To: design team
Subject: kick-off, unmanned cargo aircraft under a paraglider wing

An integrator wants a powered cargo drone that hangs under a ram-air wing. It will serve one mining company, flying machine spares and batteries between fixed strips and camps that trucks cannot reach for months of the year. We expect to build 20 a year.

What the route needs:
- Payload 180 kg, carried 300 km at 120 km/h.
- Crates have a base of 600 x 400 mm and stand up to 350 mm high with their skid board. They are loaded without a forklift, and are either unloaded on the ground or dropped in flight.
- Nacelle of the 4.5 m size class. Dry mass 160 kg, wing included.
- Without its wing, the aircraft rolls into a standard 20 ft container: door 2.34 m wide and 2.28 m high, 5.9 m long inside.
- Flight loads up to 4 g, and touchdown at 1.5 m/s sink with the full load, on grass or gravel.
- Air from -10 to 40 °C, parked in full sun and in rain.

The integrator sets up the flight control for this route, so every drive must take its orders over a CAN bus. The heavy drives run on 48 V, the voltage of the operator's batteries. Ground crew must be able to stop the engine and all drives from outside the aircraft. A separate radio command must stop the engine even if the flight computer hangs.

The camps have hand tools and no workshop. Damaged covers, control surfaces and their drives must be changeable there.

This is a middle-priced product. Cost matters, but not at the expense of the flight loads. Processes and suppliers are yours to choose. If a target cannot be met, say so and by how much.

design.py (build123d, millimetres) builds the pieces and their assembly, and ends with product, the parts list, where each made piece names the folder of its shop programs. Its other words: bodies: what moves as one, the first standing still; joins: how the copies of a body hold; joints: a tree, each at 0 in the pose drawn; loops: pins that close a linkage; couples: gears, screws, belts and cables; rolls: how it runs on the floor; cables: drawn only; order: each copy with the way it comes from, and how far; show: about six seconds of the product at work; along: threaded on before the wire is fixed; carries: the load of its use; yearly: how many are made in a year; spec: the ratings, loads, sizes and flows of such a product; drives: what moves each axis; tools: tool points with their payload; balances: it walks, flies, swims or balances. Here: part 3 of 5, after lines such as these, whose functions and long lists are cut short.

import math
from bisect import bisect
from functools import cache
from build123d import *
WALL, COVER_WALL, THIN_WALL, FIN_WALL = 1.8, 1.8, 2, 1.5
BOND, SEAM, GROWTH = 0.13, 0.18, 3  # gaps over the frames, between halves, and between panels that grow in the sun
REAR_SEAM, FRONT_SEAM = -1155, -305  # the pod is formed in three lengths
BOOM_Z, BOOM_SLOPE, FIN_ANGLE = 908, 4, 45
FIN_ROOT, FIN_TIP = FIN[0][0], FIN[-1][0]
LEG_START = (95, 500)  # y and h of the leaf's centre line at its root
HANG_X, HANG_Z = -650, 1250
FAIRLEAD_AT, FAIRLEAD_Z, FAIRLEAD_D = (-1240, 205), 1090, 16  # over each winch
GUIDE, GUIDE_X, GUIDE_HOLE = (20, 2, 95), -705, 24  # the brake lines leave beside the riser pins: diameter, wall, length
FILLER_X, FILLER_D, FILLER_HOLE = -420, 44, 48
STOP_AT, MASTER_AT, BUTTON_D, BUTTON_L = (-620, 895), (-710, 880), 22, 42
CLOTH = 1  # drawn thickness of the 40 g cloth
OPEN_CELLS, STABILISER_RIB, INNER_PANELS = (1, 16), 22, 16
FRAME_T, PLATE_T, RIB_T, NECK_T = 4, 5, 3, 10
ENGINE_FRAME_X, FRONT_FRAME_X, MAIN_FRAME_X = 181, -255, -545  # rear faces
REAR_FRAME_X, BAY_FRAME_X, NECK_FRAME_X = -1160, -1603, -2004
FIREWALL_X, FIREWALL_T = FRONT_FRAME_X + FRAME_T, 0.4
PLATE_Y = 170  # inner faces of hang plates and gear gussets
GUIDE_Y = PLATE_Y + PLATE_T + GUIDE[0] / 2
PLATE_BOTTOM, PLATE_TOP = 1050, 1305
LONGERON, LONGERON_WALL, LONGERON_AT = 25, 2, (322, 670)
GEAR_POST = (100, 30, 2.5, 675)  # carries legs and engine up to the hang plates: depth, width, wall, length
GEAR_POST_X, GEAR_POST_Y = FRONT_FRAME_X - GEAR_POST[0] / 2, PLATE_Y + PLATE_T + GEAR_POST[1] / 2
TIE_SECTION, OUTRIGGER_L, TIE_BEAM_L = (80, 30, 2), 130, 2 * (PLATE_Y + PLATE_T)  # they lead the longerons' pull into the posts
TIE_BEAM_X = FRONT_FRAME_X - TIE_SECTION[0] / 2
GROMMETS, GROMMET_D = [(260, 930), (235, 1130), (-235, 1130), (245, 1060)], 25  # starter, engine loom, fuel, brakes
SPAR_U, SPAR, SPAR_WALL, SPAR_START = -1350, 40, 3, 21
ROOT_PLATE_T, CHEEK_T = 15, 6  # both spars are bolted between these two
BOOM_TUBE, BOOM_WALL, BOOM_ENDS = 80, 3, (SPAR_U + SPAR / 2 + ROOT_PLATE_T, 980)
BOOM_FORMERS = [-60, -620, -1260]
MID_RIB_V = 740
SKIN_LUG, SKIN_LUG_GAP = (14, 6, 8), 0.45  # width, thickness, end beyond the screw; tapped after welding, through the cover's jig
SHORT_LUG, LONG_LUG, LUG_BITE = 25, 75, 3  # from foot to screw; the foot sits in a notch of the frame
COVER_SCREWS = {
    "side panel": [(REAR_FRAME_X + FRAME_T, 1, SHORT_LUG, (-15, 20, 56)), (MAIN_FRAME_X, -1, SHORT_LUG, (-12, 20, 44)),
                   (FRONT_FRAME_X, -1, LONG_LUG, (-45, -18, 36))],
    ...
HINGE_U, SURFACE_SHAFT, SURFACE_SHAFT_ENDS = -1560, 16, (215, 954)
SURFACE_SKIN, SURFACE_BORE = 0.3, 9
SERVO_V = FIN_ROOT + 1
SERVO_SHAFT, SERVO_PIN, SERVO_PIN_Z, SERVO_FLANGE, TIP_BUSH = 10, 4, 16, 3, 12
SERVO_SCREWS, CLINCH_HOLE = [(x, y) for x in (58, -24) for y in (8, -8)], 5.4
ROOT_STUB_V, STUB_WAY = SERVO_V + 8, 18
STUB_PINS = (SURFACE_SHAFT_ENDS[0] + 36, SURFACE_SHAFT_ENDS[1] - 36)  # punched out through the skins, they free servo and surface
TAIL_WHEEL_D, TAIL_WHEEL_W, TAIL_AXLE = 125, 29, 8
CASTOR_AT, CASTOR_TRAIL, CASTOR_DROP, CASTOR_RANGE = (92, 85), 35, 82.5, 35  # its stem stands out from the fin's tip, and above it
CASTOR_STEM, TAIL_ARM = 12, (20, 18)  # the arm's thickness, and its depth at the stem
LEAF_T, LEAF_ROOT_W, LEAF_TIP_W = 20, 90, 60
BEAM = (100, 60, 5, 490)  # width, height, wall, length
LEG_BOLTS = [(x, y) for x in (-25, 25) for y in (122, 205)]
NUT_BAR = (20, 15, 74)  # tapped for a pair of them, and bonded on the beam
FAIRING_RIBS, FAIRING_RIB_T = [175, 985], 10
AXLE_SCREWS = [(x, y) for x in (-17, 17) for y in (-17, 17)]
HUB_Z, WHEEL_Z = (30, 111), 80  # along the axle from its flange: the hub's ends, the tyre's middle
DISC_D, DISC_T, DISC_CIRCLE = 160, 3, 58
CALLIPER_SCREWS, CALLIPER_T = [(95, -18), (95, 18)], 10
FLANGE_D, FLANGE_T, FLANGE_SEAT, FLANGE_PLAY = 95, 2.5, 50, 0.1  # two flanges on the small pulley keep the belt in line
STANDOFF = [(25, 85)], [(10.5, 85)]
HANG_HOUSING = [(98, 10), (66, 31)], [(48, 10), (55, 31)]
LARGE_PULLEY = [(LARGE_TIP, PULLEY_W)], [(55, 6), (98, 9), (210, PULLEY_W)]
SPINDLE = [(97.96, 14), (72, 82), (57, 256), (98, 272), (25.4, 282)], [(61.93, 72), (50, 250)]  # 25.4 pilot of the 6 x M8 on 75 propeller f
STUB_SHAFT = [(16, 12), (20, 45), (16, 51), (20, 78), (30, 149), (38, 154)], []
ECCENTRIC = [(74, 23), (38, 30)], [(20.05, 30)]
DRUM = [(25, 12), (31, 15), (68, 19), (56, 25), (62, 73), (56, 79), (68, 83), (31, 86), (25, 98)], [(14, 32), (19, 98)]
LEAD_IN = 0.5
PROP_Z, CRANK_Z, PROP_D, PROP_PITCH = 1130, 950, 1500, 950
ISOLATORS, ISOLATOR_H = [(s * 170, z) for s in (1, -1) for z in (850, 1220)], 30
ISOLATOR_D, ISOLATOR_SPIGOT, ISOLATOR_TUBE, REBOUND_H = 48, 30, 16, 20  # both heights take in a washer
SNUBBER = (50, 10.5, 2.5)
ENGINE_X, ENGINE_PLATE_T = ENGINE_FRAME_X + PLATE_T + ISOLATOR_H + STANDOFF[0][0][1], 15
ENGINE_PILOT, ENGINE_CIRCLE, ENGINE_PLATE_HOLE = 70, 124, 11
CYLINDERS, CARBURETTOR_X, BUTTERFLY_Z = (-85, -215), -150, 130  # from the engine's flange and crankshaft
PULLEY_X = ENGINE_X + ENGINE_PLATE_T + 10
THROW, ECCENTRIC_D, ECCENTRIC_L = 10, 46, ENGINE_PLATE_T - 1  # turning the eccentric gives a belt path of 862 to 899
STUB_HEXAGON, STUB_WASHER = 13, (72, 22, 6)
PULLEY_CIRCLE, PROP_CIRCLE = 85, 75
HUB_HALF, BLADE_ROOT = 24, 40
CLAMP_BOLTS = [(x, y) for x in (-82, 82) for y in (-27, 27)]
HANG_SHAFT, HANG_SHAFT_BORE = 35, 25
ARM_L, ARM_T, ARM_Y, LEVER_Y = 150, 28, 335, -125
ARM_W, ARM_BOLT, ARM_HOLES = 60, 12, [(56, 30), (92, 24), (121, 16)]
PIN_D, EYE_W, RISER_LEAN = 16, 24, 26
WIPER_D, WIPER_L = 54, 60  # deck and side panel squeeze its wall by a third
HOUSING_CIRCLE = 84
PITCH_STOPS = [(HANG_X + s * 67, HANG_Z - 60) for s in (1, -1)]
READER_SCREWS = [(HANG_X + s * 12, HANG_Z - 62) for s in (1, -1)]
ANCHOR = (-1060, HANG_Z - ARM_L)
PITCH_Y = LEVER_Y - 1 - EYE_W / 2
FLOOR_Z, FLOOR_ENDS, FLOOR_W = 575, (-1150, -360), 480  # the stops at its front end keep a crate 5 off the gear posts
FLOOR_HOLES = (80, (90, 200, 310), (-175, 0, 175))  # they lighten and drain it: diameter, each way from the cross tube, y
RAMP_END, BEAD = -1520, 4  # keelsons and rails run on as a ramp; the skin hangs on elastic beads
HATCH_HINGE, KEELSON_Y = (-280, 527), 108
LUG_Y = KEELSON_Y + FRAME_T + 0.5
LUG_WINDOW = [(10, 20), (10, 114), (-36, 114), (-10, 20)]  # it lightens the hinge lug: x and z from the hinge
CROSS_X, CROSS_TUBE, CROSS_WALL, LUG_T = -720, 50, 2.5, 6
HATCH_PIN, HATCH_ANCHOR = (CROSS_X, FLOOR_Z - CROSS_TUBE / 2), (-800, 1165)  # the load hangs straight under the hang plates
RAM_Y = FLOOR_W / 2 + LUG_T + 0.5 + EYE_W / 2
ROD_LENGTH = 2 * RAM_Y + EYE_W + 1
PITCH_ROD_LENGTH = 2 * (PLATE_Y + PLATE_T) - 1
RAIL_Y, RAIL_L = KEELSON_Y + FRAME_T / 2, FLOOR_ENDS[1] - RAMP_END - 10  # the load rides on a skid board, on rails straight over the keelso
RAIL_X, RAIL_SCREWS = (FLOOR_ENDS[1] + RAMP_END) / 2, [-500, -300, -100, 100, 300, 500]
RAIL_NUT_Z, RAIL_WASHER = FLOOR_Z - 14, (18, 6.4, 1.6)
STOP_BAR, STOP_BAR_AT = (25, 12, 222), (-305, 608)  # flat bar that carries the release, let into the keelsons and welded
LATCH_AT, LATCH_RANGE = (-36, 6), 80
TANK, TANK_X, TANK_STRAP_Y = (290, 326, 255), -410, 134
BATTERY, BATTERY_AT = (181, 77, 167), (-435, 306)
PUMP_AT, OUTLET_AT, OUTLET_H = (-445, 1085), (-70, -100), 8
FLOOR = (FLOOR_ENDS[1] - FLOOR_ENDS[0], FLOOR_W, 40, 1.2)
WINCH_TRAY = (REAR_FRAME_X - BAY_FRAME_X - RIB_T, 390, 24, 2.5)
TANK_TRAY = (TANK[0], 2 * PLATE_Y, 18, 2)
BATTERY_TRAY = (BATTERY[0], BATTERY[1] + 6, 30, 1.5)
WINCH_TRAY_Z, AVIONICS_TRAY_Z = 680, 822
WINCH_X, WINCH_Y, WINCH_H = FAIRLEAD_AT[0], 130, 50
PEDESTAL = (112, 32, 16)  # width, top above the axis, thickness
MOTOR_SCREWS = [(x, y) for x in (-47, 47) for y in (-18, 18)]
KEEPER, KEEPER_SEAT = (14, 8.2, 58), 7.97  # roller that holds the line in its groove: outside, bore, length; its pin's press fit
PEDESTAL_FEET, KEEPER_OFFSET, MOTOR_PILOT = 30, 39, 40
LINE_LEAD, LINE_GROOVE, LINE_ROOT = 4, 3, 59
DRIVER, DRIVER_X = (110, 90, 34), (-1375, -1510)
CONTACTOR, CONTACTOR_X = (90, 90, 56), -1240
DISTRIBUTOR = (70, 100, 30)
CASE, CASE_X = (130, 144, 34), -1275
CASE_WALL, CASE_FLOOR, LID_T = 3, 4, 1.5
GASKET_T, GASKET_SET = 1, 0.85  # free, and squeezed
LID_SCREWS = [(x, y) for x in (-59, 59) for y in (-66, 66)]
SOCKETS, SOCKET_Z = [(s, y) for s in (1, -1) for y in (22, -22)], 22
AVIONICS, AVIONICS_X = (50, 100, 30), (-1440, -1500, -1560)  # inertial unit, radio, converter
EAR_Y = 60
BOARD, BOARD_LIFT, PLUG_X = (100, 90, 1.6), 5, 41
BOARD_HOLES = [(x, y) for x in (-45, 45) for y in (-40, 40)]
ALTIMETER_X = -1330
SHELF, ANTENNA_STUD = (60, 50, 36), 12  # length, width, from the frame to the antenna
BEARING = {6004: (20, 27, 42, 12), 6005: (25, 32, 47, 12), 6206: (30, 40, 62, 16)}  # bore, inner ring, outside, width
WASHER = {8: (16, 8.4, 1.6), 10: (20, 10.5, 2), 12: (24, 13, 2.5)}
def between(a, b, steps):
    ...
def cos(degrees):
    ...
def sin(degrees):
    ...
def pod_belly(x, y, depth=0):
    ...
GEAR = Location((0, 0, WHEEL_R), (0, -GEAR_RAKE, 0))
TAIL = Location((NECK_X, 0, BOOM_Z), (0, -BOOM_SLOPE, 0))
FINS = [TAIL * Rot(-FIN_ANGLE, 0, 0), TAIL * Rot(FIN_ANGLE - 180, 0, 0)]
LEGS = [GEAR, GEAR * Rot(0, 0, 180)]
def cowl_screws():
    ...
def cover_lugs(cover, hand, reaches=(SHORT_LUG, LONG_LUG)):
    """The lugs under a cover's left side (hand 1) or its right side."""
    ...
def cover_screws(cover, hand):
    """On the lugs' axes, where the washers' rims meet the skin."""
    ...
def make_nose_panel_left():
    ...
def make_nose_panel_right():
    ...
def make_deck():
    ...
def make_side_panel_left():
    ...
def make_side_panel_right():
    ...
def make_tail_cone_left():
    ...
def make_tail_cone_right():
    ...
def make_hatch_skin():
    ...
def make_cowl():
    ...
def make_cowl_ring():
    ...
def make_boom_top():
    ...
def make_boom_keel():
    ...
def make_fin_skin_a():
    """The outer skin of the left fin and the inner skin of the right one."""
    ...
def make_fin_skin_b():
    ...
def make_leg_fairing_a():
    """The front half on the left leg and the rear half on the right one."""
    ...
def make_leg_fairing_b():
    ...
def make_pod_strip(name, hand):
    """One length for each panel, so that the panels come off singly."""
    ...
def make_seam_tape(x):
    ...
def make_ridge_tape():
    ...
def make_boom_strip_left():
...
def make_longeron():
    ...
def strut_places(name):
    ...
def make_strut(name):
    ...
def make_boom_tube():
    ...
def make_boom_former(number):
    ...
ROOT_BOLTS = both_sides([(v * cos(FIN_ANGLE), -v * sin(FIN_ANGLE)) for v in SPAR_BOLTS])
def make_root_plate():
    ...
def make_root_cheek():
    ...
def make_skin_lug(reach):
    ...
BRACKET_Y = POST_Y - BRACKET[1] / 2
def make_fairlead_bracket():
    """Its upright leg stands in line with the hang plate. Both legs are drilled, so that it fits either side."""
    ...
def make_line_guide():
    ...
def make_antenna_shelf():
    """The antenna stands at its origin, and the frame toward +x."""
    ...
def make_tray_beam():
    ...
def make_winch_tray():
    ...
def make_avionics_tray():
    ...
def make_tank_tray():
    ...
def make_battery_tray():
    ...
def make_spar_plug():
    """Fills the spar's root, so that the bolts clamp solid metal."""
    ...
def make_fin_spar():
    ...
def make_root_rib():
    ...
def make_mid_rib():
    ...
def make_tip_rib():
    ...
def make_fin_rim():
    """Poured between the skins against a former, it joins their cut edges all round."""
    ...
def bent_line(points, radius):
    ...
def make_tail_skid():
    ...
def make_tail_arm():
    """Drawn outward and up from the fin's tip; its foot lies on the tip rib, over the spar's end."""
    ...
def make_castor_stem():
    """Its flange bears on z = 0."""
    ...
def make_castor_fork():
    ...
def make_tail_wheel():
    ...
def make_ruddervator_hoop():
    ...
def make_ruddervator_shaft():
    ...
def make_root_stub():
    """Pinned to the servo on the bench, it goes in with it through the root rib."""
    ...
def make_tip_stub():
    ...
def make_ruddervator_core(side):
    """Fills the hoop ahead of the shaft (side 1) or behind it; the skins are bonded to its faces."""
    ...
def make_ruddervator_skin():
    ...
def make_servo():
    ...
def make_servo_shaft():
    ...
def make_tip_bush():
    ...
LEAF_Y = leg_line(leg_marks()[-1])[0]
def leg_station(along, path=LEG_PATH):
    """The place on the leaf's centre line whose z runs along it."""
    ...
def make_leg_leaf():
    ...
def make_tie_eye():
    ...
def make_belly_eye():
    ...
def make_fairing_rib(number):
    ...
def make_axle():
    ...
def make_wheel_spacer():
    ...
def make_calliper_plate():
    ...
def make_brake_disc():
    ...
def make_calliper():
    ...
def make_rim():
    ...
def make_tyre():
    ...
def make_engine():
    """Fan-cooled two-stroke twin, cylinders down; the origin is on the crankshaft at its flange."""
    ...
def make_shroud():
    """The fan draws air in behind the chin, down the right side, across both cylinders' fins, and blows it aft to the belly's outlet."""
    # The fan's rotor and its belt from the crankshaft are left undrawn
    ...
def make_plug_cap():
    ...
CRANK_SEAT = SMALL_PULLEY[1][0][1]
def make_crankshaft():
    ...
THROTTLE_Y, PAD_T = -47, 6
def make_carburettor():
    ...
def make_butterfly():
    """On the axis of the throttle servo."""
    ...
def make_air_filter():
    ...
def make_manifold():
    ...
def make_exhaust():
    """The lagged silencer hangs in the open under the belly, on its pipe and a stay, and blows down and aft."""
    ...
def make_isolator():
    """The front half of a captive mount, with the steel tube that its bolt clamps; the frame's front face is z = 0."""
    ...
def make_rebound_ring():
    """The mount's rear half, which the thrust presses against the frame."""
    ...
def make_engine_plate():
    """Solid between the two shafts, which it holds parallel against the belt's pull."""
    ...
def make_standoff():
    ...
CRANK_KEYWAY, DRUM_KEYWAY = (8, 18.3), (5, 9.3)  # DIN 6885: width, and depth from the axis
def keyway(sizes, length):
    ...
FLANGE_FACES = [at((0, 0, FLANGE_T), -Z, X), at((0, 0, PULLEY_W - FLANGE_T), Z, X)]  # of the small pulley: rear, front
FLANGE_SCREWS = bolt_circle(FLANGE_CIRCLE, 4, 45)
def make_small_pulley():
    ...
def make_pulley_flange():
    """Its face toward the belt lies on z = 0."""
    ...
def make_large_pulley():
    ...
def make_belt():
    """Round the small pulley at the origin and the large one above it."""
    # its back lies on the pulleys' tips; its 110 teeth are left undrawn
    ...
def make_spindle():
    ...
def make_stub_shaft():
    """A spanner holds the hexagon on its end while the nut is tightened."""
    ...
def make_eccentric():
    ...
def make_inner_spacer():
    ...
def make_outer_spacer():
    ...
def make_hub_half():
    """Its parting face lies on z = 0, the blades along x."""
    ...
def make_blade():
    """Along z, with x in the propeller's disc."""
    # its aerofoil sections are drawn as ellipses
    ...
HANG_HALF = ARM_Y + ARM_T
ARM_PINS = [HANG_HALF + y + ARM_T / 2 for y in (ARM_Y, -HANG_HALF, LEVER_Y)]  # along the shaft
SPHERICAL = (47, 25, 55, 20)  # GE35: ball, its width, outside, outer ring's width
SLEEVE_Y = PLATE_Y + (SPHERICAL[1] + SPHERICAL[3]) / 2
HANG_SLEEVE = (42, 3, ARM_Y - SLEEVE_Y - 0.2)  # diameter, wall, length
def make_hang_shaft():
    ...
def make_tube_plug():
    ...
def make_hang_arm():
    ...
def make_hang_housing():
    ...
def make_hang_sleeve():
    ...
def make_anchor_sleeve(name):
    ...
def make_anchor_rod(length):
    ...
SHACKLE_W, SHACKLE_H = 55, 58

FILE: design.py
def make_shackle():
    """Its pin lies along y."""
    with BuildPart() as part:
        for s in (1, -1):
            rod((0, s * (ARM_T / 2 + 0.5), 0), (0, s * SHACKLE_W / 2, 0), 32)
        path = bent_line([(0, -21, 10), (0, -21, SHACKLE_H), (0, 21, SHACKLE_H), (0, 21, 10)], 18)
        with BuildSketch(Plane(path @ 0, z_dir=path % 0)):
            Circle(6)
        sweep(path=path)
        rod((0, -40, 0), (0, 40, 0), PIN_D, Mode.SUBTRACT)
    return part.part


def make_encoder_reader():
    """Stands on the hang plate, round the housing's flange, under the ring; the shaft's axis is z."""
    with BuildPart() as part:
        brick((-18, -70, 0), (18, -50, 28))
        brick((-10, -52, 14), (10, -26.5, 28))
        for x, z in READER_SCREWS:
            rod((x - HANG_X, z - HANG_Z, 0), (x - HANG_X, z - HANG_Z, 10), 4, Mode.SUBTRACT)
    return part.part


PITCH_RAM = (HANG_X - ANCHOR[0], 330)  # pin to pin, and to the end of the tube
HATCH_RAM = (math.dist(HATCH_ANCHOR, HATCH_PIN), 540)


def make_actuator(sizes):
    """Rear pin along y at the origin, the rod toward +z."""
    with BuildPart() as part:
        rod((0, -EYE_W / 2, 0), (0, EYE_W / 2, 0), 32)
        brick((-14, -EYE_W / 2, 0), (14, EYE_W / 2, 46))
        with Locations((-24, 0, 44)):
            add(block((96, 46, 46), 20))
        rod((0, 0, 90), (0, 0, sizes[1]), 38)
        rod((-48, 0, 90), (-48, 0, 190), 44)
        rod((0, 0, 80), (0, 0, sizes[1]), 22.1, Mode.SUBTRACT)
        rod((0, -20, 0), (0, 20, 0), PIN_D + 0.1, Mode.SUBTRACT)
    return part.part


def make_actuator_rod(sizes):
    with BuildPart() as part:
        rod((0, 0, 130), (0, 0, sizes[0]), 22)
        rod((0, -EYE_W / 2, sizes[0]), (0, EYE_W / 2, sizes[0]), 32)
        rod((0, -20, sizes[0]), (0, 20, sizes[0]), PIN_D + 0.1, Mode.SUBTRACT)
    return part.part


# ---------------------------------------------------------------- hold

def make_floor():
    screws = [RAIL_X + x - sum(FLOOR_ENDS) / 2 for x in RAIL_SCREWS if RAIL_X + x > FLOOR_ENDS[0]]
    size, along, across = FLOOR_HOLES
    openings = [(CROSS_X - sum(FLOOR_ENDS) / 2 + s * x, y) for x in along for s in (1, -1) for y in across]
    return tray(FLOOR, ([(x, s * RAIL_Y) for x in screws for s in (1, -1)], 6.6), (openings, size))


def keel_line(lift):
    """Points along the inside of the hatch's skin, under a keelson."""
    return [(x, pod_belly(x, KEELSON_Y + FRAME_T / 2, FIN_WALL) + lift) for x in between(RAMP_END, FRONT_SEAM - 27, 24)]


def arc_run(points):
    for k in range(0, len(points) - 1, 2):
        ThreePointArc(*points[k:k + 3])


def make_keelson():
    """Its horn is the load's front stop. The rails' nuts sit in T-slots, so that the lashings pull on the keelson itself."""
    (hx, hz), (rear, front), (bar_x, bar_z), belly = HATCH_HINGE, FLOOR_ENDS, STOP_BAR_AT, keel_line(BEAD)
    ramp, horn = FLOOR_Z + FLOOR[3], bar_z + 20
    with BuildPart() as part:
        with BuildSketch():
            with BuildLine():
                arc_run(belly)
                Polyline(belly[-1], (hx - 59, hz - 3), (hx - 42, hz - 3), (hx, hz - 15))  # a gooseneck round the nose panel's edge
                ThreePointArc((hx, hz - 15), (hx + 15, hz), (hx + 12, hz + 9))
                Polyline((hx + 12, hz + 9), (bar_x + 24, horn), (front, horn), (front, FLOOR_Z), (rear - 1, FLOOR_Z), (rear - 1, ramp),
                         (RAMP_END, ramp), belly[0])
            make_face()
            for centre, size in ((HATCH_PIN, [CROSS_TUBE + 0.2] * 2), (STOP_BAR_AT, [side + 0.3 for side in STOP_BAR[:2]])):
                with Locations(centre):
                    Rectangle(*size, mode=Mode.SUBTRACT)
            with Locations([(RAIL_X + x, RAIL_NUT_Z) for x in RAIL_SCREWS]):
                Rectangle(6.6, 20, align=(Align.CENTER, Align.MIN), mode=Mode.SUBTRACT)
                RectangleRounded(26, 16, 3, align=(Align.CENTER, Align.MAX), mode=Mode.SUBTRACT)
            for x in [RAIL_X + (a + b) / 2 for a, b in zip(RAIL_SCREWS, RAIL_SCREWS[1:])]:
                if abs(x - CROSS_X) > 2 * CROSS_TUBE:
                    z = pod_belly(x, KEELSON_Y) + BEAD
                    holes([(x, (z + FLOOR_Z) / 2)], round(0.7 * (FLOOR_Z - z)))
            holes([HATCH_HINGE], 10)
        extrude(amount=FRAME_T)
    return part.part


def make_hatch_bead():
    under, over = keel_line(0), keel_line(BEAD)
    with BuildPart() as part:
        with BuildSketch():
            with BuildLine():
                arc_run(under)
                Line(under[-1], over[-1])
                arc_run(over[::-1])
                Line(over[0], under[0])
            make_face()
        extrude(amount=FRAME_T)
    return part.part


def make_stop_bar():
    with BuildPart() as part:
        Box(*STOP_BAR, align=LOW)
        for z in (STOP_BAR[2] / 2 - EAR_Y, STOP_BAR[2] / 2 + EAR_Y):
            rod((0, -STOP_BAR[1], z), (0, STOP_BAR[1], z), 6.6, Mode.SUBTRACT)
    return part.part


def make_cargo_release():
    """Its jaw faces aft and holds the ring of the load's lashing."""
    x, z = LATCH_AT
    with BuildPart() as part:
        add(make_unit("release"))
        brick((x - 7, -12, 0), (0, 12, 30))
        brick((x - 7, -12, 11), (-25, 12, 23), Mode.SUBTRACT)
        brick((x - 7, -4.1, 0), (x + 6, 4.1, 30), Mode.SUBTRACT)
        rod((x, -12, z), (x, 12, z), 6.06, Mode.SUBTRACT)
    return part.part


def make_release_latch():
    """Its pivot lies along y."""
    with BuildPart() as part:
        rod((0, -12, 0), (0, 12, 0), 6)
        with BuildSketch(Plane.XZ), Locations((0, 10)):
            SlotCenterToCenter(20, 8, rotation=90)
        extrude(amount=4, both=True)
    return part.part


def make_hinge_lug():
    """It hangs from the tie beam, which takes the load's weight and its push fore and aft; the front frame steadies it sideways."""
    (x, z), top = HATCH_HINGE, LONGERON_AT[1] - TIE_SECTION[1] / 2
    with BuildPart() as part:
        with BuildSketch():
            add(rounded([(FRONT_FRAME_X, z - 16), (FRONT_FRAME_X, top), (FRONT_FRAME_X - TIE_SECTION[0], top), (x - 15, z - 16, 15)], 0))
            add(rounded([(x + u, z + v) for u, v in LUG_WINDOW], 8), mode=Mode.SUBTRACT)
            holes([HATCH_HINGE], 10)
        extrude(amount=LUG_T)
    return part.part


def make_cross_tube():
    return box_tube(CROSS_TUBE, CROSS_TUBE, CROSS_WALL, FLOOR_W)


def make_cross_cap():
    with BuildPart() as part:
        with BuildSketch():
            RectangleRounded(CROSS_TUBE + 6, CROSS_TUBE + 6, 3)
            holes([(0, 0)], PIN_D + 0.3)
        extrude(amount=LUG_T)
    return part.part


def make_tie_down_rail():
    with BuildPart() as part:
        Box(RAIL_L, 26, 11, align=LOW)
        brick((-RAIL_L / 2, -5, 3), (RAIL_L / 2, 5, 11), Mode.SUBTRACT)
        brick((-RAIL_L / 2, -9.5, 3), (RAIL_L / 2, 9.5, 8), Mode.SUBTRACT)
        with Locations((0, 0, 3)), GridLocations(50, 0, 23, 1):
            Cylinder(9, 8, align=LOW, mode=Mode.SUBTRACT)
        with Locations([(x, 0) for x in RAIL_SCREWS]):
            Hole(6.6 / 2)
    return part.part


# ---------------------------------------------------------------- brake winches

def make_drum():
    (_, start), (barrel, end) = DRUM[0][3:5]
    with BuildPart() as groove:
        with BuildLine():
            Helix(LINE_LEAD, LINE_LEAD, LINE_ROOT / 2)
        with BuildSketch(Plane.XZ), Locations((LINE_ROOT / 2, 0)):
            Rectangle((barrel - LINE_ROOT) / 2 + 0.5, LINE_GROOVE, align=(Align.MIN, Align.CENTER))
        sweep(is_frenet=True)
    with BuildPart() as part:
        add(turned(DRUM))
        for z in range(start - LINE_LEAD // 2, end, LINE_LEAD):
            with Locations((0, 0, z)):
                add(groove.part, mode=Mode.SUBTRACT)
        keyway(DRUM_KEYWAY, DRUM[1][0][1] + 1)
        rod((0, 0, end + 3), (0, 40, end + 3), 4, Mode.SUBTRACT)  # the line is knotted inside
    return part.part

def make_pedestal():
    """The bearing goes in from z = 0; the motor's pilot and flange seat on the other face."""
    width, top, thickness = PEDESTAL
    _, _, seat, depth = BEARING[6005]
    with BuildPart() as part:
        with BuildSketch():
            add(rounded(both_sides([(width / 2 - 14, -WINCH_H, 2), (width / 2, -28), (width / 2, top)]), 10))
            holes([(0, 0)], MOTOR_PILOT)
            holes(MOTOR_SCREWS, 6)
            holes(both_sides([(KEEPER_OFFSET, 0)]), KEEPER_SEAT)
        extrude(amount=thickness)
        rod((0, 0, 0), (0, 0, depth), seat, Mode.SUBTRACT)
        chamfer(part.faces().sort_by(Axis.Z)[0].edges().filter_by(GeomType.CIRCLE).sort_by(SortBy.RADIUS)[-1], LEAD_IN)
        for x in (PEDESTAL_FEET, -PEDESTAL_FEET):
            rod((x, -WINCH_H, thickness / 2), (x, 18 - WINCH_H, thickness / 2), 6, Mode.SUBTRACT)
    return part.part


def make_winch_motor():
    """Its flange lies on z = 0, the shaft toward +z."""
    with BuildPart() as part:
        with BuildSketch():
            RectangleRounded(110, 60, 10)
            holes(MOTOR_SCREWS, 6.6)
        extrude(amount=-8)
        rod((0, 0, 3), (0, 0, 0), MOTOR_PILOT - 0.04)
        rod((0, 0, -8), (0, 0, -82), 59)  # planetary gear
        with Locations((0, 0, -222)):
            add(block((80, 80, 140), 12))
        rod((0, 0, -222), (0, 0, -252), 58)  # encoder
        rod((0, 0, 3), (0, 0, -20), 14.06, Mode.SUBTRACT)
        rod((0, 0, -14), (0, 0, -20), 30.1, Mode.SUBTRACT)
    return part.part


def make_winch_shaft():
    with BuildPart() as part:
        rod((0, 0, -20), (0, 0, 35), 13.98)
        rod((0, 0, -20), (0, 0, -14), 30)  # planet carrier
        brick((4, -2.48, 7), (9, 2.48, 32))  # key, DIN 6885 5 x 5
    return part.part


def make_line_keeper():
    return ring(*KEEPER)


def make_fairlead():
    """A flanged bush with both mouths rounded; its flange lies on z = 0."""
    return revolved([(4, -10, 3.5), (FAIRLEAD_D / 2 - 0.1, -10), (FAIRLEAD_D / 2 - 0.1, 0), (10, 0), (10, 4, 1), (4, 4, 4.5)])


# ---------------------------------------------------------------- fuel and electrics

NECK_H, COLLAR_H = 85, 8  # the neck stands out of the deck, so that a spill runs off outside


def make_tank():
    x = FILLER_X - TANK_X
    with BuildPart() as part:
        Box(*TANK, align=LOW)
        fillet(part.edges(), 16)
        rod((x, 0, TANK[2] - 5), (x, 0, TANK[2] + NECK_H), FILLER_D)
        rod((*OUTLET_AT, 0), (*OUTLET_AT, -OUTLET_H), 28)
        with Locations((0, 0, 6)):
            add(block([size - 12 for size in TANK], 20), mode=Mode.SUBTRACT)
        rod((*OUTLET_AT, 10), (*OUTLET_AT, -OUTLET_H), 12, Mode.SUBTRACT)
        rod((x, 0, TANK[2] - 10), (x, 0, TANK[2] + NECK_H), 36, Mode.SUBTRACT)
    return part.part


def make_fuel_cock():
    """It screws up into the tank's outlet; the hose's nipple points to -y."""
    with BuildPart() as part:
        rod((0, 0, 12), (0, 0, 0), 12)
        brick((-10, -10, -26), (10, 10, 0))
        rod((0, 0, -18), (0, -30, -18), 8)
        brick((-4, 10, -18), (30, 15, -10))  # lever
        rod((0, 0, 12), (0, 0, -21), 6, Mode.SUBTRACT)
        rod((0, 0, -18), (0, -30, -18), 5, Mode.SUBTRACT)
    return part.part


def make_tank_strap():
    x, top = TANK[0] / 2, TANK_TRAY[3] + TANK[2]
    return strap(both_sides([(x, 0), (x, top - 9), (x - 9, top)]))


def make_battery_strap():
    """Round battery, tray and longeron."""
    _, width, flange, floor = BATTERY_TRAY
    under = [(LONGERON_AT[0] - BATTERY_AT[1] + s * LONGERON / 2, -LONGERON) for s in (-1, 1)]
    return strap(both_sides([(width / 2, 0), (width / 2, flange), (BATTERY[1] / 2, floor + BATTERY[2])]) + under)


def make_filler():
    with BuildPart() as part:
        add(revolved([(15, -16), (18, -16), (18, 0), (30, 0), (30, 18, 3), (0, 18), (0, 12), (15, 12)]))
        with BuildSketch(), PolarLocations(35, 8):
            Circle(9)  # finger flutes
        extrude(amount=18, mode=Mode.SUBTRACT)
    return part.part


def make_filler_collar():
    """Stretched over the neck, with its lip pressed on the deck."""
    bore = FILLER_D / 2 - 0.3
    return revolved([(bore, -1), (bore + 9, -1), (bore + 9, 2), (bore + 4, COLLAR_H), (bore, COLLAR_H)])


def make_battery():
    with BuildPart() as part:
        add(block(BATTERY, 5))
        with Locations((0, 0, BATTERY[2])), GridLocations(140, 0, 2, 1):
            Cylinder(8, 10, align=LOW)
            add(ring(28, 24, 16))  # shroud
    return part.part


EAR_T, UNIT_SOCKET = 6, (12, 8)


def top_sockets(size, xs, ys):
    return [at((x, y, size[2])) for x in xs for y in ys]


def end_sockets(size, end, ys, zs):
    return [at((end * size[0] / 2, y, z), end * X) for z in zs for y in ys]


UNITS = {  # the box, the holes in its ears, and a keyed socket or a terminal for each cable
    "power box": (CONTACTOR, 4, end_sockets(CONTACTOR, 1, (-30, -15, 0, 15, 30), (24, 44)) + end_sockets(CONTACTOR, -1, (20, -25), (48,))
                  + top_sockets(CONTACTOR, (-25,), (-20, 20)) + top_sockets(CONTACTOR, (25,), (30,))),
    "driver": (DRIVER, 4, top_sockets(DRIVER, (35, 0, -35), (0,))),
    "distributor": (DISTRIBUTOR, 4, top_sockets(DISTRIBUTOR, (-20, 0, 20), (-32, 0, 32))),
    "pump": (AVIONICS, 4, end_sockets(AVIONICS, -1, (0,), (17,))),
    "altimeter": (AVIONICS, 4, end_sockets(AVIONICS, -1, (30,), (18,))),
    "navigation": (AVIONICS, 4.5, top_sockets(AVIONICS, (0,), (-32, 32)) + end_sockets(AVIONICS, 1, (22,), (SOCKET_Z,))),
    "radio": (AVIONICS, 4.5, top_sockets(AVIONICS, (12, -12), (-34,)) + top_sockets(AVIONICS, (0,), (34,))),
    "converter": (AVIONICS, 4.5, top_sockets(AVIONICS, (0,), (34,))),
    "release": (AVIONICS, 6.6, [at((14, AVIONICS[1] / 2, 22), Y)])}


def make_unit(name):
    """A bought box with two ears across its width."""
    size, hole, sockets = UNITS[name]
    with BuildPart() as part:
        with BuildSketch():
            SlotOverall(2 * EAR_Y + 14, 16, rotation=90)
            holes([(0, EAR_Y), (0, -EAR_Y)], hole)
        extrude(amount=EAR_T)
        add(block(size, 5))
        with Locations(*sockets):
            Cylinder(UNIT_SOCKET[0] / 2, UNIT_SOCKET[1], align=LOW)
    return part.part


STUD_L = 14


def make_antenna(*outline):
    """It stands on z = 0, on a hollow stud that takes the coaxial plug."""
    return revolved([(0, -STUD_L), (ANTENNA_STUD / 2, -STUD_L), (ANTENNA_STUD / 2, 0), *outline, (0, outline[-1][1])])


def make_satellite_antenna():
    return make_antenna((23, 0), (21, 14, 6))


def make_link_antenna():
    return make_antenna((10, 0), (10, 14), (5, 22), (4, 90, 3))


def case_room():
    x, y, boss = CASE[0] / 2 - CASE_WALL, CASE[1] / 2 - CASE_WALL, 13
    return rounded(both_sides([(x - boss, -y), (x, boss - y), (x, y - boss), (x - boss, y)]), 7)


def make_autopilot_case():
    with BuildPart() as part:
        add(block(CASE, 6))
        with BuildSketch(Plane.XY.offset(CASE_FLOOR)):
            add(case_room())
        extrude(amount=CASE[2], mode=Mode.SUBTRACT)
        with Locations(*BOARD_HOLES):
            Hole(3 / 2)
        with Locations((0, EAR_Y), (0, -EAR_Y)):
            Hole(4.5 / 2)
        for x, y in LID_SCREWS:
            rod((x, y, CASE[2]), (x, y, CASE[2] - 12), 4, Mode.SUBTRACT)
        for s, y in SOCKETS:
            rod((0, y, SOCKET_Z), (s * CASE[0], y, SOCKET_Z), 16, Mode.SUBTRACT)
    return part.part


def make_case_lid():
    with BuildPart() as part:
        with BuildSketch():
            RectangleRounded(*CASE[:2], 6)
            holes(LID_SCREWS, 4.5)
        extrude(amount=LID_T)
    return part.part


def make_lid_gasket():
    with BuildPart() as part:
        with BuildSketch():
            RectangleRounded(*CASE[:2], 6)
            add(case_room(), mode=Mode.SUBTRACT)
            holes(LID_SCREWS, 4.5)
        extrude(amount=GASKET_T)
    return part.part


def make_autopilot_board():
    with BuildPart() as part:
        with BuildSketch():
            Rectangle(*BOARD[:2])
            holes(BOARD_HOLES, 3.2)
        extrude(amount=BOARD[2])
    return part.part


def make_socket():
    return revolved([(5, -5), (8, -5), (8, 0), (10, 0), (10, 4), (8, 4), (8, 16), (5, 16)])


def make_panel_button(head):
    """A 22 mm panel unit; the panel's face is z = 0."""
    return revolved([(0, -BUTTON_L), (BUTTON_D / 2, -BUTTON_L), (BUTTON_D / 2, 0), (15, 0), (15, 6), (8, 6), (8, 12), (head / 2, 12), (head / 2, 22, 6), (0, 22)])


# ---------------------------------------------------------------- places; of two, the left one comes first

SIDES = (1, -1)


def station(x):
    """For a plate that is drawn in y and z."""
    return at((x, 0, 0), X, Y)


def flanks(y, thickness):
    """For two plates that are drawn in x and z, with their inner faces at y."""
    return [at((0, y + thickness, 0), -Y, X), at((0, -y, 0), -Y, X)]


def outward(x, y, z):
    return [at((x, s * y, z), s * Y, X) for s in SIDES]


def on(places, z, points=((0, 0),), facing=Z):
    """A pattern at height z on each of the places."""
    return [place * at((x, y, z), facing, X * facing.Z) for place in places for x, y in points]


def on_fins(u, v, facing=Y):
    return [fin_place * at((u, v, 0), facing, X) for fin_place in FINS]


def on_covers(places_of, *more):
    """Lugs or screws, cover by cover and side by side."""
    return [(TAIL if "boom" in cover else Location()) * place for cover in COVER_SCREWS for s in SIDES for place in places_of(cover, s, *more)]


def lug_feet(reach):
    return [lug * at((-reach, 0, -SKIN_LUG[1] / 2), X, Z) for lug in on_covers(cover_lugs, [reach])]


TRAYS_X, FLOOR_X = REAR_FRAME_X - WINCH_TRAY[0] / 2, sum(FLOOR_ENDS) / 2
BATTERIES = [Pos(BATTERY_AT[0], s * BATTERY_AT[1], LONGERON_AT[1] + LONGERON / 2) for s in SIDES]
BEAM_H = LEG_START[1] + LEAF_T / 2
WHEELS = [leg * at((0, LEAF_Y + LEAF_T / 2 + CALLIPER_T, 0), Y, s * X) for leg, s in zip(LEGS, SIDES)]
WHEEL_BEARINGS = [wheel * Pos(0, 0, z) for wheel in WHEELS for z in (HUB_Z[0], HUB_Z[1] - BEARING[6004][3])]
CHEEK = TAIL * station(SPAR_U - SPAR / 2 - CHEEK_T)
FIN_TIPS = [TAIL * at((SPAR_U, s * FIN_TIP * cos(FIN_ANGLE), -FIN_TIP * sin(FIN_ANGLE)), s * X, s * Y) for s in SIDES]
CASTORS = [tip * at(CASTOR_AT, Y, s * Z) for tip, s in zip(FIN_TIPS, SIDES)]
TAIL_AXLES = [castor * at((-CASTOR_TRAIL, 0, -CASTOR_DROP), Y, X) for castor in CASTORS]
FIREWALL_SCREWS = [place for sheets, points in zip((2, 1), firewall_screws()) for place in on([station(FIREWALL_X)], sheets * FIREWALL_T, both_sides(points))]
MOUNTS = on([station(ENGINE_FRAME_X)], PLATE_T, ISOLATORS)

ENGINE = Pos(ENGINE_X, 0, CRANK_Z)
CRANK, PROP = at((PULLEY_X, 0, CRANK_Z), X, Y), at((PULLEY_X, 0, PROP_Z), X, Y)
FLANGES = [CRANK * face for face in FLANGE_FACES]
SPINDLE_AT = PROP * Pos(0, 0, LARGE_PULLEY[1][0][1])
SPINDLE_BEARINGS = [SPINDLE_AT * Pos(0, 0, z) for z in (0, SPINDLE[1][0][1] - BEARING[6206][3])]
HUB = SPINDLE_AT * Pos(0, 0, SPINDLE[0][3][1] + HUB_HALF)
THROTTLE = ENGINE * at((CARBURETTOR_X, THROTTLE_Y, BUTTERFLY_Z), Y, X)
SERVOS = [*on_fins(HINGE_U, SERVO_V), THROTTLE]

HANGS = outward(HANG_X, PLATE_Y, HANG_Z)
RISER_WAY = Vector(-sin(RISER_LEAN), 0, cos(RISER_LEAN))
SHACKLES = [at((HANG_X, s * (ARM_Y + ARM_T / 2), HANG_Z + ARM_L), RISER_WAY, Y.cross(RISER_WAY)) for s in SIDES]
YOKE_PINS = [*outward(HANG_X, ARM_Y + (ARM_T - SHACKLE_W) / 2, HANG_Z + ARM_L), at((HANG_X, LEVER_Y + ARM_T, ANCHOR[1]), -Y, X)]
ARM_BOLTS = [at((HANG_X - ARM_W / 2, z - HANG_HALF, HANG_Z), -X) for z in ARM_PINS]
STOP_POSTS = [at((x, -PLATE_Y, z), Y, X) for x, z in PITCH_STOPS]
PITCH_ACTUATOR = at((ANCHOR[0], PITCH_Y, ANCHOR[1]), X, -Z)
RAM_WAY = Vector(HATCH_PIN[0] - HATCH_ANCHOR[0], 0, HATCH_PIN[1] - HATCH_ANCHOR[1]).normalized()
HATCH_ACTUATORS = [at((HATCH_ANCHOR[0], s * RAM_Y, HATCH_ANCHOR[1]), RAM_WAY, RAM_WAY.cross(Y)) for s in SIDES]
RAM_ENDS = (HATCH_ANCHOR, HATCH_PIN)
ROD_ENDS = [end for x, z in RAM_ENDS for end in outward(x, ROD_LENGTH / 2, z)] + outward(ANCHOR[0], PLATE_Y + PLATE_T, ANCHOR[1])
HINGE_PINS = outward(HATCH_HINGE[0], LUG_Y + LUG_T, HATCH_HINGE[1])
RAILS = [Pos(RAIL_X, s * RAIL_Y, FLOOR_Z + FLOOR[3]) for s in SIDES]
RAIL_NUTS = [at((RAIL_X + x, s * RAIL_Y, RAIL_NUT_Z), -Z, X) for s in SIDES for x in RAIL_SCREWS]
RELEASE = Pos(STOP_BAR_AT[0], 0, STOP_BAR_AT[1] + STOP_BAR[1] / 2)
LATCH = RELEASE * Pos(LATCH_AT[0], 0, LATCH_AT[1])

WINCHES = [at((WINCH_X - length_of(DRUM) / 2, s * WINCH_Y, WINCH_TRAY_Z + WINCH_H), X, Y) for s in SIDES]
DRUM_SHOULDERS = (DRUM[0][0][1], DRUM[0][-2][1])
DRUM_BEARINGS = [winch * Pos(0, 0, z) for winch in WINCHES for z in (0, DRUM_SHOULDERS[1])]
WINCH_MOTORS = on(WINCHES, DRUM_SHOULDERS[0] - PEDESTAL[2])
KEEPERS = both_sides([(KEEPER_OFFSET, 0)])
GUIDES = [Pos(GUIDE_X, s * GUIDE_Y, HANG_Z) for s in SIDES]
FAIRLEADS = [Pos(WINCH_X, s * FAIRLEAD_AT[1], FAIRLEAD_Z) for s in SIDES] + on(GUIDES, 0, facing=-Z) + on(GUIDES, GUIDE[2])

CASE_AT = Pos(CASE_X, 0, AVIONICS_TRAY_Z)
POWER_UNITS = [Pos(x, 0, WINCH_TRAY_Z) for x in (CONTACTOR_X, *DRIVER_X)]
SIGNAL_UNITS = [Pos(x, 0, AVIONICS_TRAY_Z) for x in AVIONICS_X]
ALTIMETER = at((ALTIMETER_X, 0, WINCH_TRAY_Z - WINCH_TRAY[3]), -Z, X)
DISTRIBUTOR_AT, PUMP = (at((PUMP_AT[0], s * (PLATE_Y + PLATE_T), PUMP_AT[1]), s * Y, Z) for s in SIDES)
SHELVES = [Pos(REAR_FRAME_X - SHELF[2], 0, 1243), at((BAY_FRAME_X - SHELF[2], 0, AVIONICS_TRAY_Z), -Z, X)]  # with only plastic between them and sky or ground
FUEL_COCK = Pos(TANK_X + OUTLET_AT[0], OUTLET_AT[1], PLATE_BOTTOM + TANK_TRAY[3] - OUTLET_H)
EARS = [(0, s * EAR_Y) for s in SIDES]
BELLY_EYE = GEAR * at((0, 0, BEAM_H), -Z, X)
CANOPY_SENSOR = CANOPY * rib_plane(OPEN_CELLS[0])[0].location * at((-175, 90, -CLOTH / 2), -Z, X)

if __name__ == "__main__":
    assembly = Compound(children=[
        station(REAR_FRAME_X) * make_rear_frame(),  # Rear frame
        station(FRONT_FRAME_X) * make_front_frame(),  # Front frame
        *([station(MAIN_FRAME_X), at((MAIN_FRAME_X + FRAME_T, 0, 0), -X, -Y)] * make_main_frame()),  # Main frame
        station(ENGINE_FRAME_X) * make_engine_frame(),  # Engine frame
        station(BAY_FRAME_X) * make_bay_frame(),  # Bay frame
        station(NECK_FRAME_X) * make_neck_frame(),  # Neck frame
        *(flanks(PLATE_Y, PLATE_T) * make_hang_plate()),  # Hang plate
        *(on([station(REAR_FRAME_X)], FRAME_T, both_sides([LONGERON_AT])) * make_longeron()),  # Longeron
        *(strut_places("upper bearer") * make_strut("upper bearer")),  # Upper bearer
        *(strut_places("diagonal bearer") * make_strut("diagonal bearer")),  # Diagonal bearer
        *(strut_places("lower bearer") * make_strut("lower bearer")),  # Lower bearer
        *(strut_places("upper stay") * make_strut("upper stay")),  # Upper stay
        *(strut_places("lower stay") * make_strut("lower stay")),  # Lower stay
        *(flanks(PLATE_Y + PLATE_T, PLATE_T) * make_gear_gusset()),  # Gear gusset
        GEAR * at((0, BEAM[3] / 2, BEAM_H + BEAM[1] / 2), -Y, X) * make_gear_beam(),  # Gear beam
        *(on([Pos(GEAR_POST_X, s * GEAR_POST_Y) for s in SIDES], PLATE_TOP, facing=-Z) * make_gear_post()),  # Gear post
        *(outward(TIE_BEAM_X, GEAR_POST_Y + GEAR_POST[1] / 2, LONGERON_AT[1]) * make_outrigger()),  # Outrigger
        at((TIE_BEAM_X, -TIE_BEAM_L / 2, LONGERON_AT[1]), Y, X) * make_tie_beam(),  # Tie beam
        *(on([station(BAY_FRAME_X)], RIB_T, both_sides([(WINCH_Y, WINCH_TRAY_Z - WINCH_TRAY[3] - LONGERON / 2)])) * make_tray_beam()),  # Tray beam
        *([at((REAR_FRAME_X, s * BRACKET_Y, FAIRLEAD_Z), -X, x) for s, x in zip(SIDES, (Y, -Z))] * make_fairlead_bracket()),  # Fairlead bracket
        *(GUIDES * make_line_guide()),  # Line guide
        *(SHELVES * make_antenna_shelf()),  # Antenna shelf
        *(lug_feet(SHORT_LUG) * make_skin_lug(SHORT_LUG)),  # Short lug
        *(lug_feet(LONG_LUG) * make_skin_lug(LONG_LUG)),  # Long lug
        *(flanks(LUG_Y, LUG_T) * make_hinge_lug()),  # Hinge lug
        at((TRAYS_X, 0, WINCH_TRAY_Z), -Z, X) * make_winch_tray(),  # Winch tray
        at((TRAYS_X, 0, AVIONICS_TRAY_Z), -Z, X) * make_avionics_tray(),  # Avionics tray
        Pos(TANK_X, 0, PLATE_BOTTOM) * make_tank_tray(),  # Tank tray
        *(BATTERIES * make_battery_tray()),  # Battery tray
        TAIL * at((BOOM_ENDS[0], 0, 0), X, Y + Z) * make_boom_tube(),  # Boom tube
        TAIL * station(BOOM_FORMERS[0]) * make_boom_former(0),  # Front former
        TAIL * station(BOOM_FORMERS[1]) * make_boom_former(1),  # Middle former
        TAIL * station(BOOM_FORMERS[2]) * make_boom_former(2),  # Rear former
        TAIL * station(SPAR_U + SPAR / 2) * make_root_plate(),  # Root plate
        CHEEK * make_root_cheek(),  # Root cheek
        station(FIREWALL_X) * make_firewall_side(1),  # Firewall left
        station(FIREWALL_X) * make_firewall_side(-1),  # Firewall right
        station(FIREWALL_X + FIREWALL_T) * make_firewall(),  # Firewall
        *(FIREWALL_SCREWS * make_button_screw(4, 6)),  # Firewall screw
        *(on([station(FIREWALL_X)], 0, GROMMETS) * make_grommet()),  # Grommet

        Location() * make_nose_panel_left(),  # Nose panel left
        Location() * make_nose_panel_right(),  # Nose panel right
        Location() * make_side_panel_left(),  # Side panel left
        Location() * make_side_panel_right(),  # Side panel right
        Location() * make_deck(),  # Deck
        Location() * make_tail_cone_left(),  # Tail cone left
        Location() * make_tail_cone_right(),  # Tail cone right
        Location() * make_cowl_ring(),  # Cowl ring
        Location() * make_cowl(),  # Cowl
        *(on(cowl_screws(), -WALL - THIN_WALL - BOND - 0.2, facing=-Z) * ring(14, 5, 6)),  # Anchor nut
        *(cowl_screws() * make_button_screw(5, 10)),  # Cowl screw
        TAIL * make_boom_top(),  # Boom top
        TAIL * make_boom_keel(),  # Boom keel
        *(on_covers(cover_screws) * make_cover_screw()),  # Cover screw
        Location() * make_seam_tape(FRONT_SEAM - GROWTH / 2),  # Front seam tape
        Location() * make_seam_tape(REAR_SEAM + GROWTH / 2),  # Rear seam tape
        Location() * make_ridge_tape(),  # Ridge tape
        Location() * make_pod_strip("Nose", 1),  # Nose strip left
        Location() * make_pod_strip("Nose", -1),  # Nose strip right
        Location() * make_pod_strip("Side", 1),  # Side strip left
        Location() * make_pod_strip("Side", -1),  # Side strip right
        Location() * make_pod_strip("Cone", 1),  # Cone strip left
        Location() * make_pod_strip("Cone", -1),  # Cone strip right
        Location() * make_cowl_edge_strip(),  # Cowl edge strip
        Location() * make_cowl_strip_left(),  # Cowl strip left
        Location() * make_cowl_strip_right(),  # Cowl strip right
        TAIL * make_boom_strip_left(),  # Boom strip left
        TAIL * make_boom_strip_right(),  # Boom strip right
        TAIL * make_boom_batten(0),  # Boom batten A
        TAIL * make_boom_batten(1),  # Boom batten B
        TAIL * make_boom_batten(2),  # Boom batten C
        TAIL * make_boom_batten(3),  # Boom batten D
        TAIL * make_boom_batten(4),  # Boom batten E

        *(on_fins(SPAR_U, SPAR_START) * make_fin_spar()),  # Fin spar
        *(on_fins(0, SERVO_V + RIB_T, -Y) * make_root_rib()),  # Root rib
        *(on_fins(0, MID_RIB_V + RIB_T, -Y) * make_mid_rib()),  # Mid rib
        *(on_fins(0, FIN_TIP, -Y) * make_tip_rib()),  # Tip rib
        *(FINS * make_tail_skid()),  # Tail skid
        *(on(FIN_TIPS, -TAIL_ARM[0] / 2) * make_tail_arm()),  # Tail arm
        *(FINS * make_fin_skin_a()),  # Fin skin A
        *(FINS * make_fin_skin_b()),  # Fin skin B
        *(FINS * make_fin_rim()),  # Fin rim
        *(FINS * make_fin_front_strip()),  # Fin front strip
        *(FINS * make_fin_rear_strip()),  # Fin rear strip
        *([f * station(SPAR_U) for f in FINS] * make_spar_plug()),  # Spar plug
        *(on([CHEEK], 0, ROOT_BOLTS, -Z) * make_cap_screw(10, 60)),  # Fin screw
        *(FINS * make_ruddervator_hoop()),  # Ruddervator hoop
        *(on_fins(HINGE_U, SURFACE_SHAFT_ENDS[0]) * make_ruddervator_shaft()),  # Ruddervator shaft
        *(on(FINS, -SURFACE_SHAFT / 2) * make_ruddervator_core(1)),  # Front core
        *(on(FINS, -SURFACE_SHAFT / 2) * make_ruddervator_core(-1)),  # Rear core
        *([f * Pos(0, 0, z) for f in FINS for z in (SURFACE_SHAFT / 2, -SURFACE_SHAFT / 2 - SURFACE_SKIN)] * make_ruddervator_skin()),  # Ruddervator skin
        *(on_fins(HINGE_U, FIN_TIP - PLATE_T) * make_tip_bush()),  # Tip bush
        *(on_fins(HINGE_U, FIN_TIP, -Y) * make_tip_stub()),  # Tip stub
        *(on_fins(HINGE_U, ROOT_STUB_V) * make_root_stub()),  # Root stub
        *(on(FINS, -SURFACE_SHAFT / 2, [(HINGE_U, v) for v in STUB_PINS]) * make_spring_pin(SERVO_PIN, SURFACE_SHAFT)),  # Stub pin
        *(SERVOS * make_servo()),  # Servo
        *(SERVOS * make_servo_shaft()),  # Servo shaft
        *(on(SERVOS, -SERVO_FLANGE, SERVO_SCREWS, -Z) * make_cap_screw(4, 10)),  # Servo screw
        *(on(SERVOS[:2], RIB_T, SERVO_SCREWS) * make_clinch_nut()),  # Servo nut
        *([servo * at((0, -SURFACE_SHAFT / 2, SERVO_PIN_Z), Y) for servo in SERVOS] * make_spring_pin(SERVO_PIN, SURFACE_SHAFT)),  # Servo pin
        *(CASTORS * make_castor_stem()),  # Castor stem
        *(CASTORS * make_castor_fork()),  # Castor fork
        *(on(TAIL_AXLES, -TAIL_WHEEL_W / 2) * make_tail_wheel()),  # Tail wheel
        *(on(CASTORS, TAIL_ARM[1]) * make_lock_nut(12)),  # Castor nut

        *(LEGS * make_leg_leaf()),  # Leg leaf
        *(on(LEGS, BEAM_H + BEAM[2], LEG_BOLTS) * ring(18, 10.5, BEAM[1] - 2 * BEAM[2])),  # Beam spacer
        *(on(LEGS, BEAM_H - LEAF_T, LEG_BOLTS, -Z) * make_cap_screw(10, 100)),  # Leg bolt
        *([place * at((0, 0, 0), X, Y) for place in on(LEGS, BEAM_H + BEAM[1] + NUT_BAR[1] / 2, [(0, y) for _, y in LEG_BOLTS[:2]])] * make_nut_bar()),  # Nut bar
        *([leg * leg_station(FAIRING_RIBS[0]) for leg in LEGS] * make_fairing_rib(0)),  # Upper fairing rib
        *([leg * leg_station(FAIRING_RIBS[1]) for leg in LEGS] * make_fairing_rib(1)),  # Lower fairing rib
        *(LEGS * make_leg_fairing_a()),  # Leg fairing A
        *(LEGS * make_leg_fairing_b()),  # Leg fairing B
        *(on(WHEELS, -CALLIPER_T) * make_calliper_plate()),  # Calliper plate
        *(WHEELS * make_axle()),  # Axle
        *(on(WHEELS, -CALLIPER_T - LEAF_T, AXLE_SCREWS, -Z) * make_cap_screw(8, 40)),  # Axle screw
        *(on(WHEELS, -CALLIPER_T - LEAF_T, facing=-Z) * make_tie_eye()),  # Tie eye
        BELLY_EYE * make_belly_eye(),  # Belly eye
        *(WHEELS * make_rim()),  # Rim
        *(WHEELS * make_tyre()),  # Tyre
        *(WHEEL_BEARINGS * make_inner_ring(6004)),  # Wheel bearing inner
        *(WHEEL_BEARINGS * make_outer_ring(6004)),  # Wheel bearing outer
        *(on(WHEELS, HUB_Z[0] + BEARING[6004][3]) * make_wheel_spacer()),  # Wheel spacer
        *(on(WHEELS, HUB_Z[1]) * ring(24, 17, 1.5)),  # Axle washer
        *(on(WHEELS, HUB_Z[1] + 1.5) * make_lock_nut(16)),  # Axle nut
        *(on(WHEELS, HUB_Z[0] - DISC_T) * make_brake_disc()),  # Brake disc

        *(on(WHEELS, HUB_Z[0] - DISC_T, bolt_circle(DISC_CIRCLE, 4), -Z) * make_button_screw(6, 16)),  # Disc screw
        *(WHEELS * make_calliper()),  # Calliper
        *(on(WHEELS, -CALLIPER_T, CALLIPER_SCREWS, -Z) * make_cap_screw(8, 25)),  # Calliper screw

        *(MOUNTS * make_isolator()),  # Isolator
        *(on(MOUNTS, -PLATE_T, facing=-Z) * make_rebound_ring()),  # Rebound ring
        *((on(MOUNTS, ISOLATOR_H, facing=-Z) + on(MOUNTS, -PLATE_T - REBOUND_H)) * ring(*SNUBBER)),  # Snubbing washer
        *(on(MOUNTS, -PLATE_T - REBOUND_H, facing=-Z) * make_lock_nut(10)),  # Isolator nut
        *((on([station(ENGINE_X)], 0, ISOLATORS, -Z) + STOP_POSTS) * make_standoff()),  # Standoff
        station(ENGINE_X) * make_engine_plate(),  # Engine plate
        *(on([station(ENGINE_X)], ENGINE_PLATE_T, ISOLATORS) * make_cap_screw(10, 170)),  # Mount bolt
        ENGINE * make_engine(),  # Engine
        ENGINE * make_crankshaft(),  # Crankshaft
        ENGINE * make_carburettor(),  # Carburettor
        THROTTLE * make_butterfly(),  # Butterfly
        ENGINE * Pos(CARBURETTOR_X, 0, 190) * make_air_filter(),  # Air filter
        ENGINE * make_shroud(),  # Cooling shroud
        ENGINE * make_manifold(),  # Manifold
        ENGINE * make_exhaust(),  # Exhaust
        *(on([ENGINE], -262, [(x, 0) for x in CYLINDERS], -Z) * make_plug_cap()),  # Plug cap
        *(on([ENGINE * station(0)], ENGINE_PLATE_T, bolt_circle(ENGINE_CIRCLE, 4, 45)) * make_cap_screw(10, 35)),  # Engine screw
        CRANK * make_small_pulley(),  # Small pulley
        *(FLANGES * make_pulley_flange()),  # Pulley flange
        *(on(FLANGES, FLANGE_T, FLANGE_SCREWS) * make_cap_screw(4, 10)),  # Flange screw, thread lock
        CRANK * Pos(0, 0, CRANK_SEAT) * ring(40, 10.5, 4),  # Crank washer
        CRANK * Pos(0, 0, CRANK_SEAT + 4) * make_cap_screw(10, 30),  # Crank screw
        CRANK * make_belt(),  # Belt
        PROP * make_large_pulley(),  # Large pulley
        *(on([PROP], 0, bolt_circle(PULLEY_CIRCLE, 6), -Z) * make_sunk_screw(6, 20)),  # Pulley screw
        SPINDLE_AT * make_spindle(),  # Spindle
        *(SPINDLE_BEARINGS * make_inner_ring(6206)),  # Spindle bearing inner
        *(SPINDLE_BEARINGS * make_outer_ring(6206)),  # Spindle bearing outer
        SPINDLE_AT * Pos(0, 0, BEARING[6206][3]) * make_inner_spacer(),  # Inner spacer
        SPINDLE_AT * Pos(0, 0, BEARING[6206][3]) * make_outer_spacer(),  # Outer spacer
        SPINDLE_AT * Pos(0, 0, SPINDLE[1][0][1] - STUB_SHAFT[0][-2][1]) * make_stub_shaft(),  # Stub shaft
        SPINDLE_AT * Pos(0, 0, -length_of(ECCENTRIC)) * make_eccentric(),  # Eccentric
        Pos(ENGINE_X + ENGINE_PLATE_T / 2, THROW, PROP_Z + ECCENTRIC_D / 2 + 40) * make_hex_bolt(6, 40),  # Lock screw
        at((ENGINE_X, 0, PROP_Z), -X) * ring(*STUB_WASHER),  # Stub washer
        at((ENGINE_X - STUB_WASHER[2], 0, PROP_Z), -X) * make_lock_nut(20),  # Stub nut
        *([HUB * Rot(180, 0, 0), HUB] * make_hub_half()),  # Hub half
        *([HUB * at((0, 0, 0), s * X, s * Y) for s in SIDES] * make_blade()),  # Propeller blade
        *(on([HUB], HUB_HALF, bolt_circle(PROP_CIRCLE, 6, 30)) * make_cap_screw(8, 65)),  # Propeller bolt
        *(on([HUB], HUB_HALF, CLAMP_BOLTS) * make_cap_screw(6, 60)),  # Hub bolt
        *(on([HUB], -HUB_HALF, CLAMP_BOLTS, -Z) * make_lock_nut(6)),  # Hub nut

        *(on(HANGS, -HANG_HOUSING[0][0][1]) * make_hang_housing()),  # Hang housing
        *(on(HANGS, PLATE_T, bolt_circle(HOUSING_CIRCLE, 4, 45)) * make_cap_screw(6, 16)),  # Housing screw
        *(on(HANGS, (SPHERICAL[3] - SPHERICAL[1]) / 2) * ring(SPHERICAL[0], HANG_SHAFT, SPHERICAL[1])),  # Hang bearing inner
        *(HANGS * ring(SPHERICAL[2], SPHERICAL[0] + 0.1, SPHERICAL[3])),  # Hang bearing outer
        at((HANG_X, -HANG_HALF, HANG_Z), Y, X) * make_hang_shaft(),  # Hang shaft
        *([at((HANG_X, y, HANG_Z), Y, way) for y, way in ((ARM_Y, Z), (-HANG_HALF, Z), (LEVER_Y, -Z))] * make_hang_arm()),  # Hang arm
        *(ARM_BOLTS * make_shoulder_screw(ARM_BOLT, ARM_W, 10, 16)),  # Arm bolt
        *(on(ARM_BOLTS, -ARM_W, facing=-Z) * make_washer(10)),  # Arm washer
        *(on(ARM_BOLTS, -ARM_W - WASHER[10][2], facing=-Z) * make_lock_nut(10)),  # Arm nut
        *(outward(HANG_X, SLEEVE_Y, HANG_Z) * make_hang_sleeve()),  # Hang sleeve
        *(outward(HANG_X, ARM_Y - 3 - WIPER_L, HANG_Z) * ring(WIPER_D, HANG_SLEEVE[0] - 1, WIPER_L)),  # Wiper
        *(outward(HANG_X, HANG_HALF, HANG_Z) * make_tube_plug()),  # Tube plug
        *(SHACKLES * make_shackle()),  # Shackle
        *(on(YOKE_PINS, SHACKLE_W) * make_shoulder_screw(PIN_D, SHACKLE_W, 12, 18)),  # Yoke pin
        *(on(YOKE_PINS, 0, facing=-Z) * make_washer(12)),  # Yoke washer
        *(on(YOKE_PINS, -WASHER[12][2], facing=-Z) * make_lock_nut(12)),  # Yoke nut
        HANGS[0] * Pos(0, 0, -26) * ring(52, HANG_SHAFT, 10),  # Encoder ring
        HANGS[0] * Rot(180, 0, 0) * make_encoder_reader(),  # Encoder reader
        *([at((x, PLATE_Y + PLATE_T, z), Y) for x, z in READER_SCREWS] * make_cap_screw(4, 12)),  # Reader screw
        *(on(STOP_POSTS, PLATE_Y + LEVER_Y - 1) * ring(40, STANDOFF[0][0][0], 30)),  # Pitch buffer
        *(on(STOP_POSTS, -PLATE_T, facing=-Z) * make_cap_screw(10, 110)),  # Buffer bolt
        *(on(STOP_POSTS, length_of(STANDOFF)) * make_lock_nut(10)),  # Buffer nut
        PITCH_ACTUATOR * make_actuator(PITCH_RAM),  # Pitch actuator
        PITCH_ACTUATOR * make_actuator_rod(PITCH_RAM),  # Pitch rod
        *([at((x, -ROD_LENGTH / 2, z), Y) for x, z in RAM_ENDS] * make_anchor_rod(ROD_LENGTH)),  # Anchor rod
        at((ANCHOR[0], -PITCH_ROD_LENGTH / 2, ANCHOR[1]), Y) * make_anchor_rod(PITCH_ROD_LENGTH),  # Pitch anchor
        at((ANCHOR[0], -PLATE_Y, ANCHOR[1]), Y) * make_anchor_sleeve("short"),  # Short sleeve
        at((ANCHOR[0], PLATE_Y, ANCHOR[1]), -Y) * make_anchor_sleeve("long"),  # Long sleeve
        *(ROD_ENDS * ring(24, 8.4, 2)),  # Rod washer
        *(on(ROD_ENDS, 2) * make_cap_screw(8, 16)),  # Rod screw

        Pos(FLOOR_X, 0, FLOOR_Z) * make_floor(),  # Floor
        *(flanks(KEELSON_Y, FRAME_T) * make_keelson()),  # Keelson
        *(flanks(KEELSON_Y, FRAME_T) * make_hatch_bead()),  # Hatch bead
        at((STOP_BAR_AT[0], -STOP_BAR[2] / 2, STOP_BAR_AT[1]), Y, X) * make_stop_bar(),  # Stop bar
        *([at((x, -FLOOR_W / 2, z), Y, X) for x, z in RAM_ENDS] * make_cross_tube()),  # Cross tube
        *([end for x, z in RAM_ENDS for end in outward(x, FLOOR_W / 2, z)] * make_cross_cap()),  # Cross cap
        Location() * make_hatch_skin(),  # Hatch skin
        *(RAILS * make_tie_down_rail()),  # Cargo rail
        *(on(RAILS, 3, [(x, 0) for x in RAIL_SCREWS]) * make_button_screw(6, 30)),  # Rail screw
        *(RAIL_NUTS * ring(*RAIL_WASHER)),  # Rail washer
        *(on(RAIL_NUTS, RAIL_WASHER[2]) * make_lock_nut(6)),  # Rail nut
        RELEASE * make_cargo_release(),  # Cargo release
        LATCH * make_release_latch(),  # Release latch
        *(on([RELEASE], EAR_T, EARS) * make_cap_screw(6, 30)),  # Release screw
        *(on([RELEASE], -STOP_BAR[1], EARS, -Z) * make_lock_nut(6)),  # Release nut
        *(HINGE_PINS * make_shoulder_screw(10, 12, 8, 13)),  # Hinge pin
        *(on(HINGE_PINS, -12, facing=-Z) * make_washer(8)),  # Hinge washer
        *(on(HINGE_PINS, -12 - WASHER[8][2], facing=-Z) * make_lock_nut(8)),  # Hinge nut
        *(HATCH_ACTUATORS * make_actuator(HATCH_RAM)),  # Hatch actuator
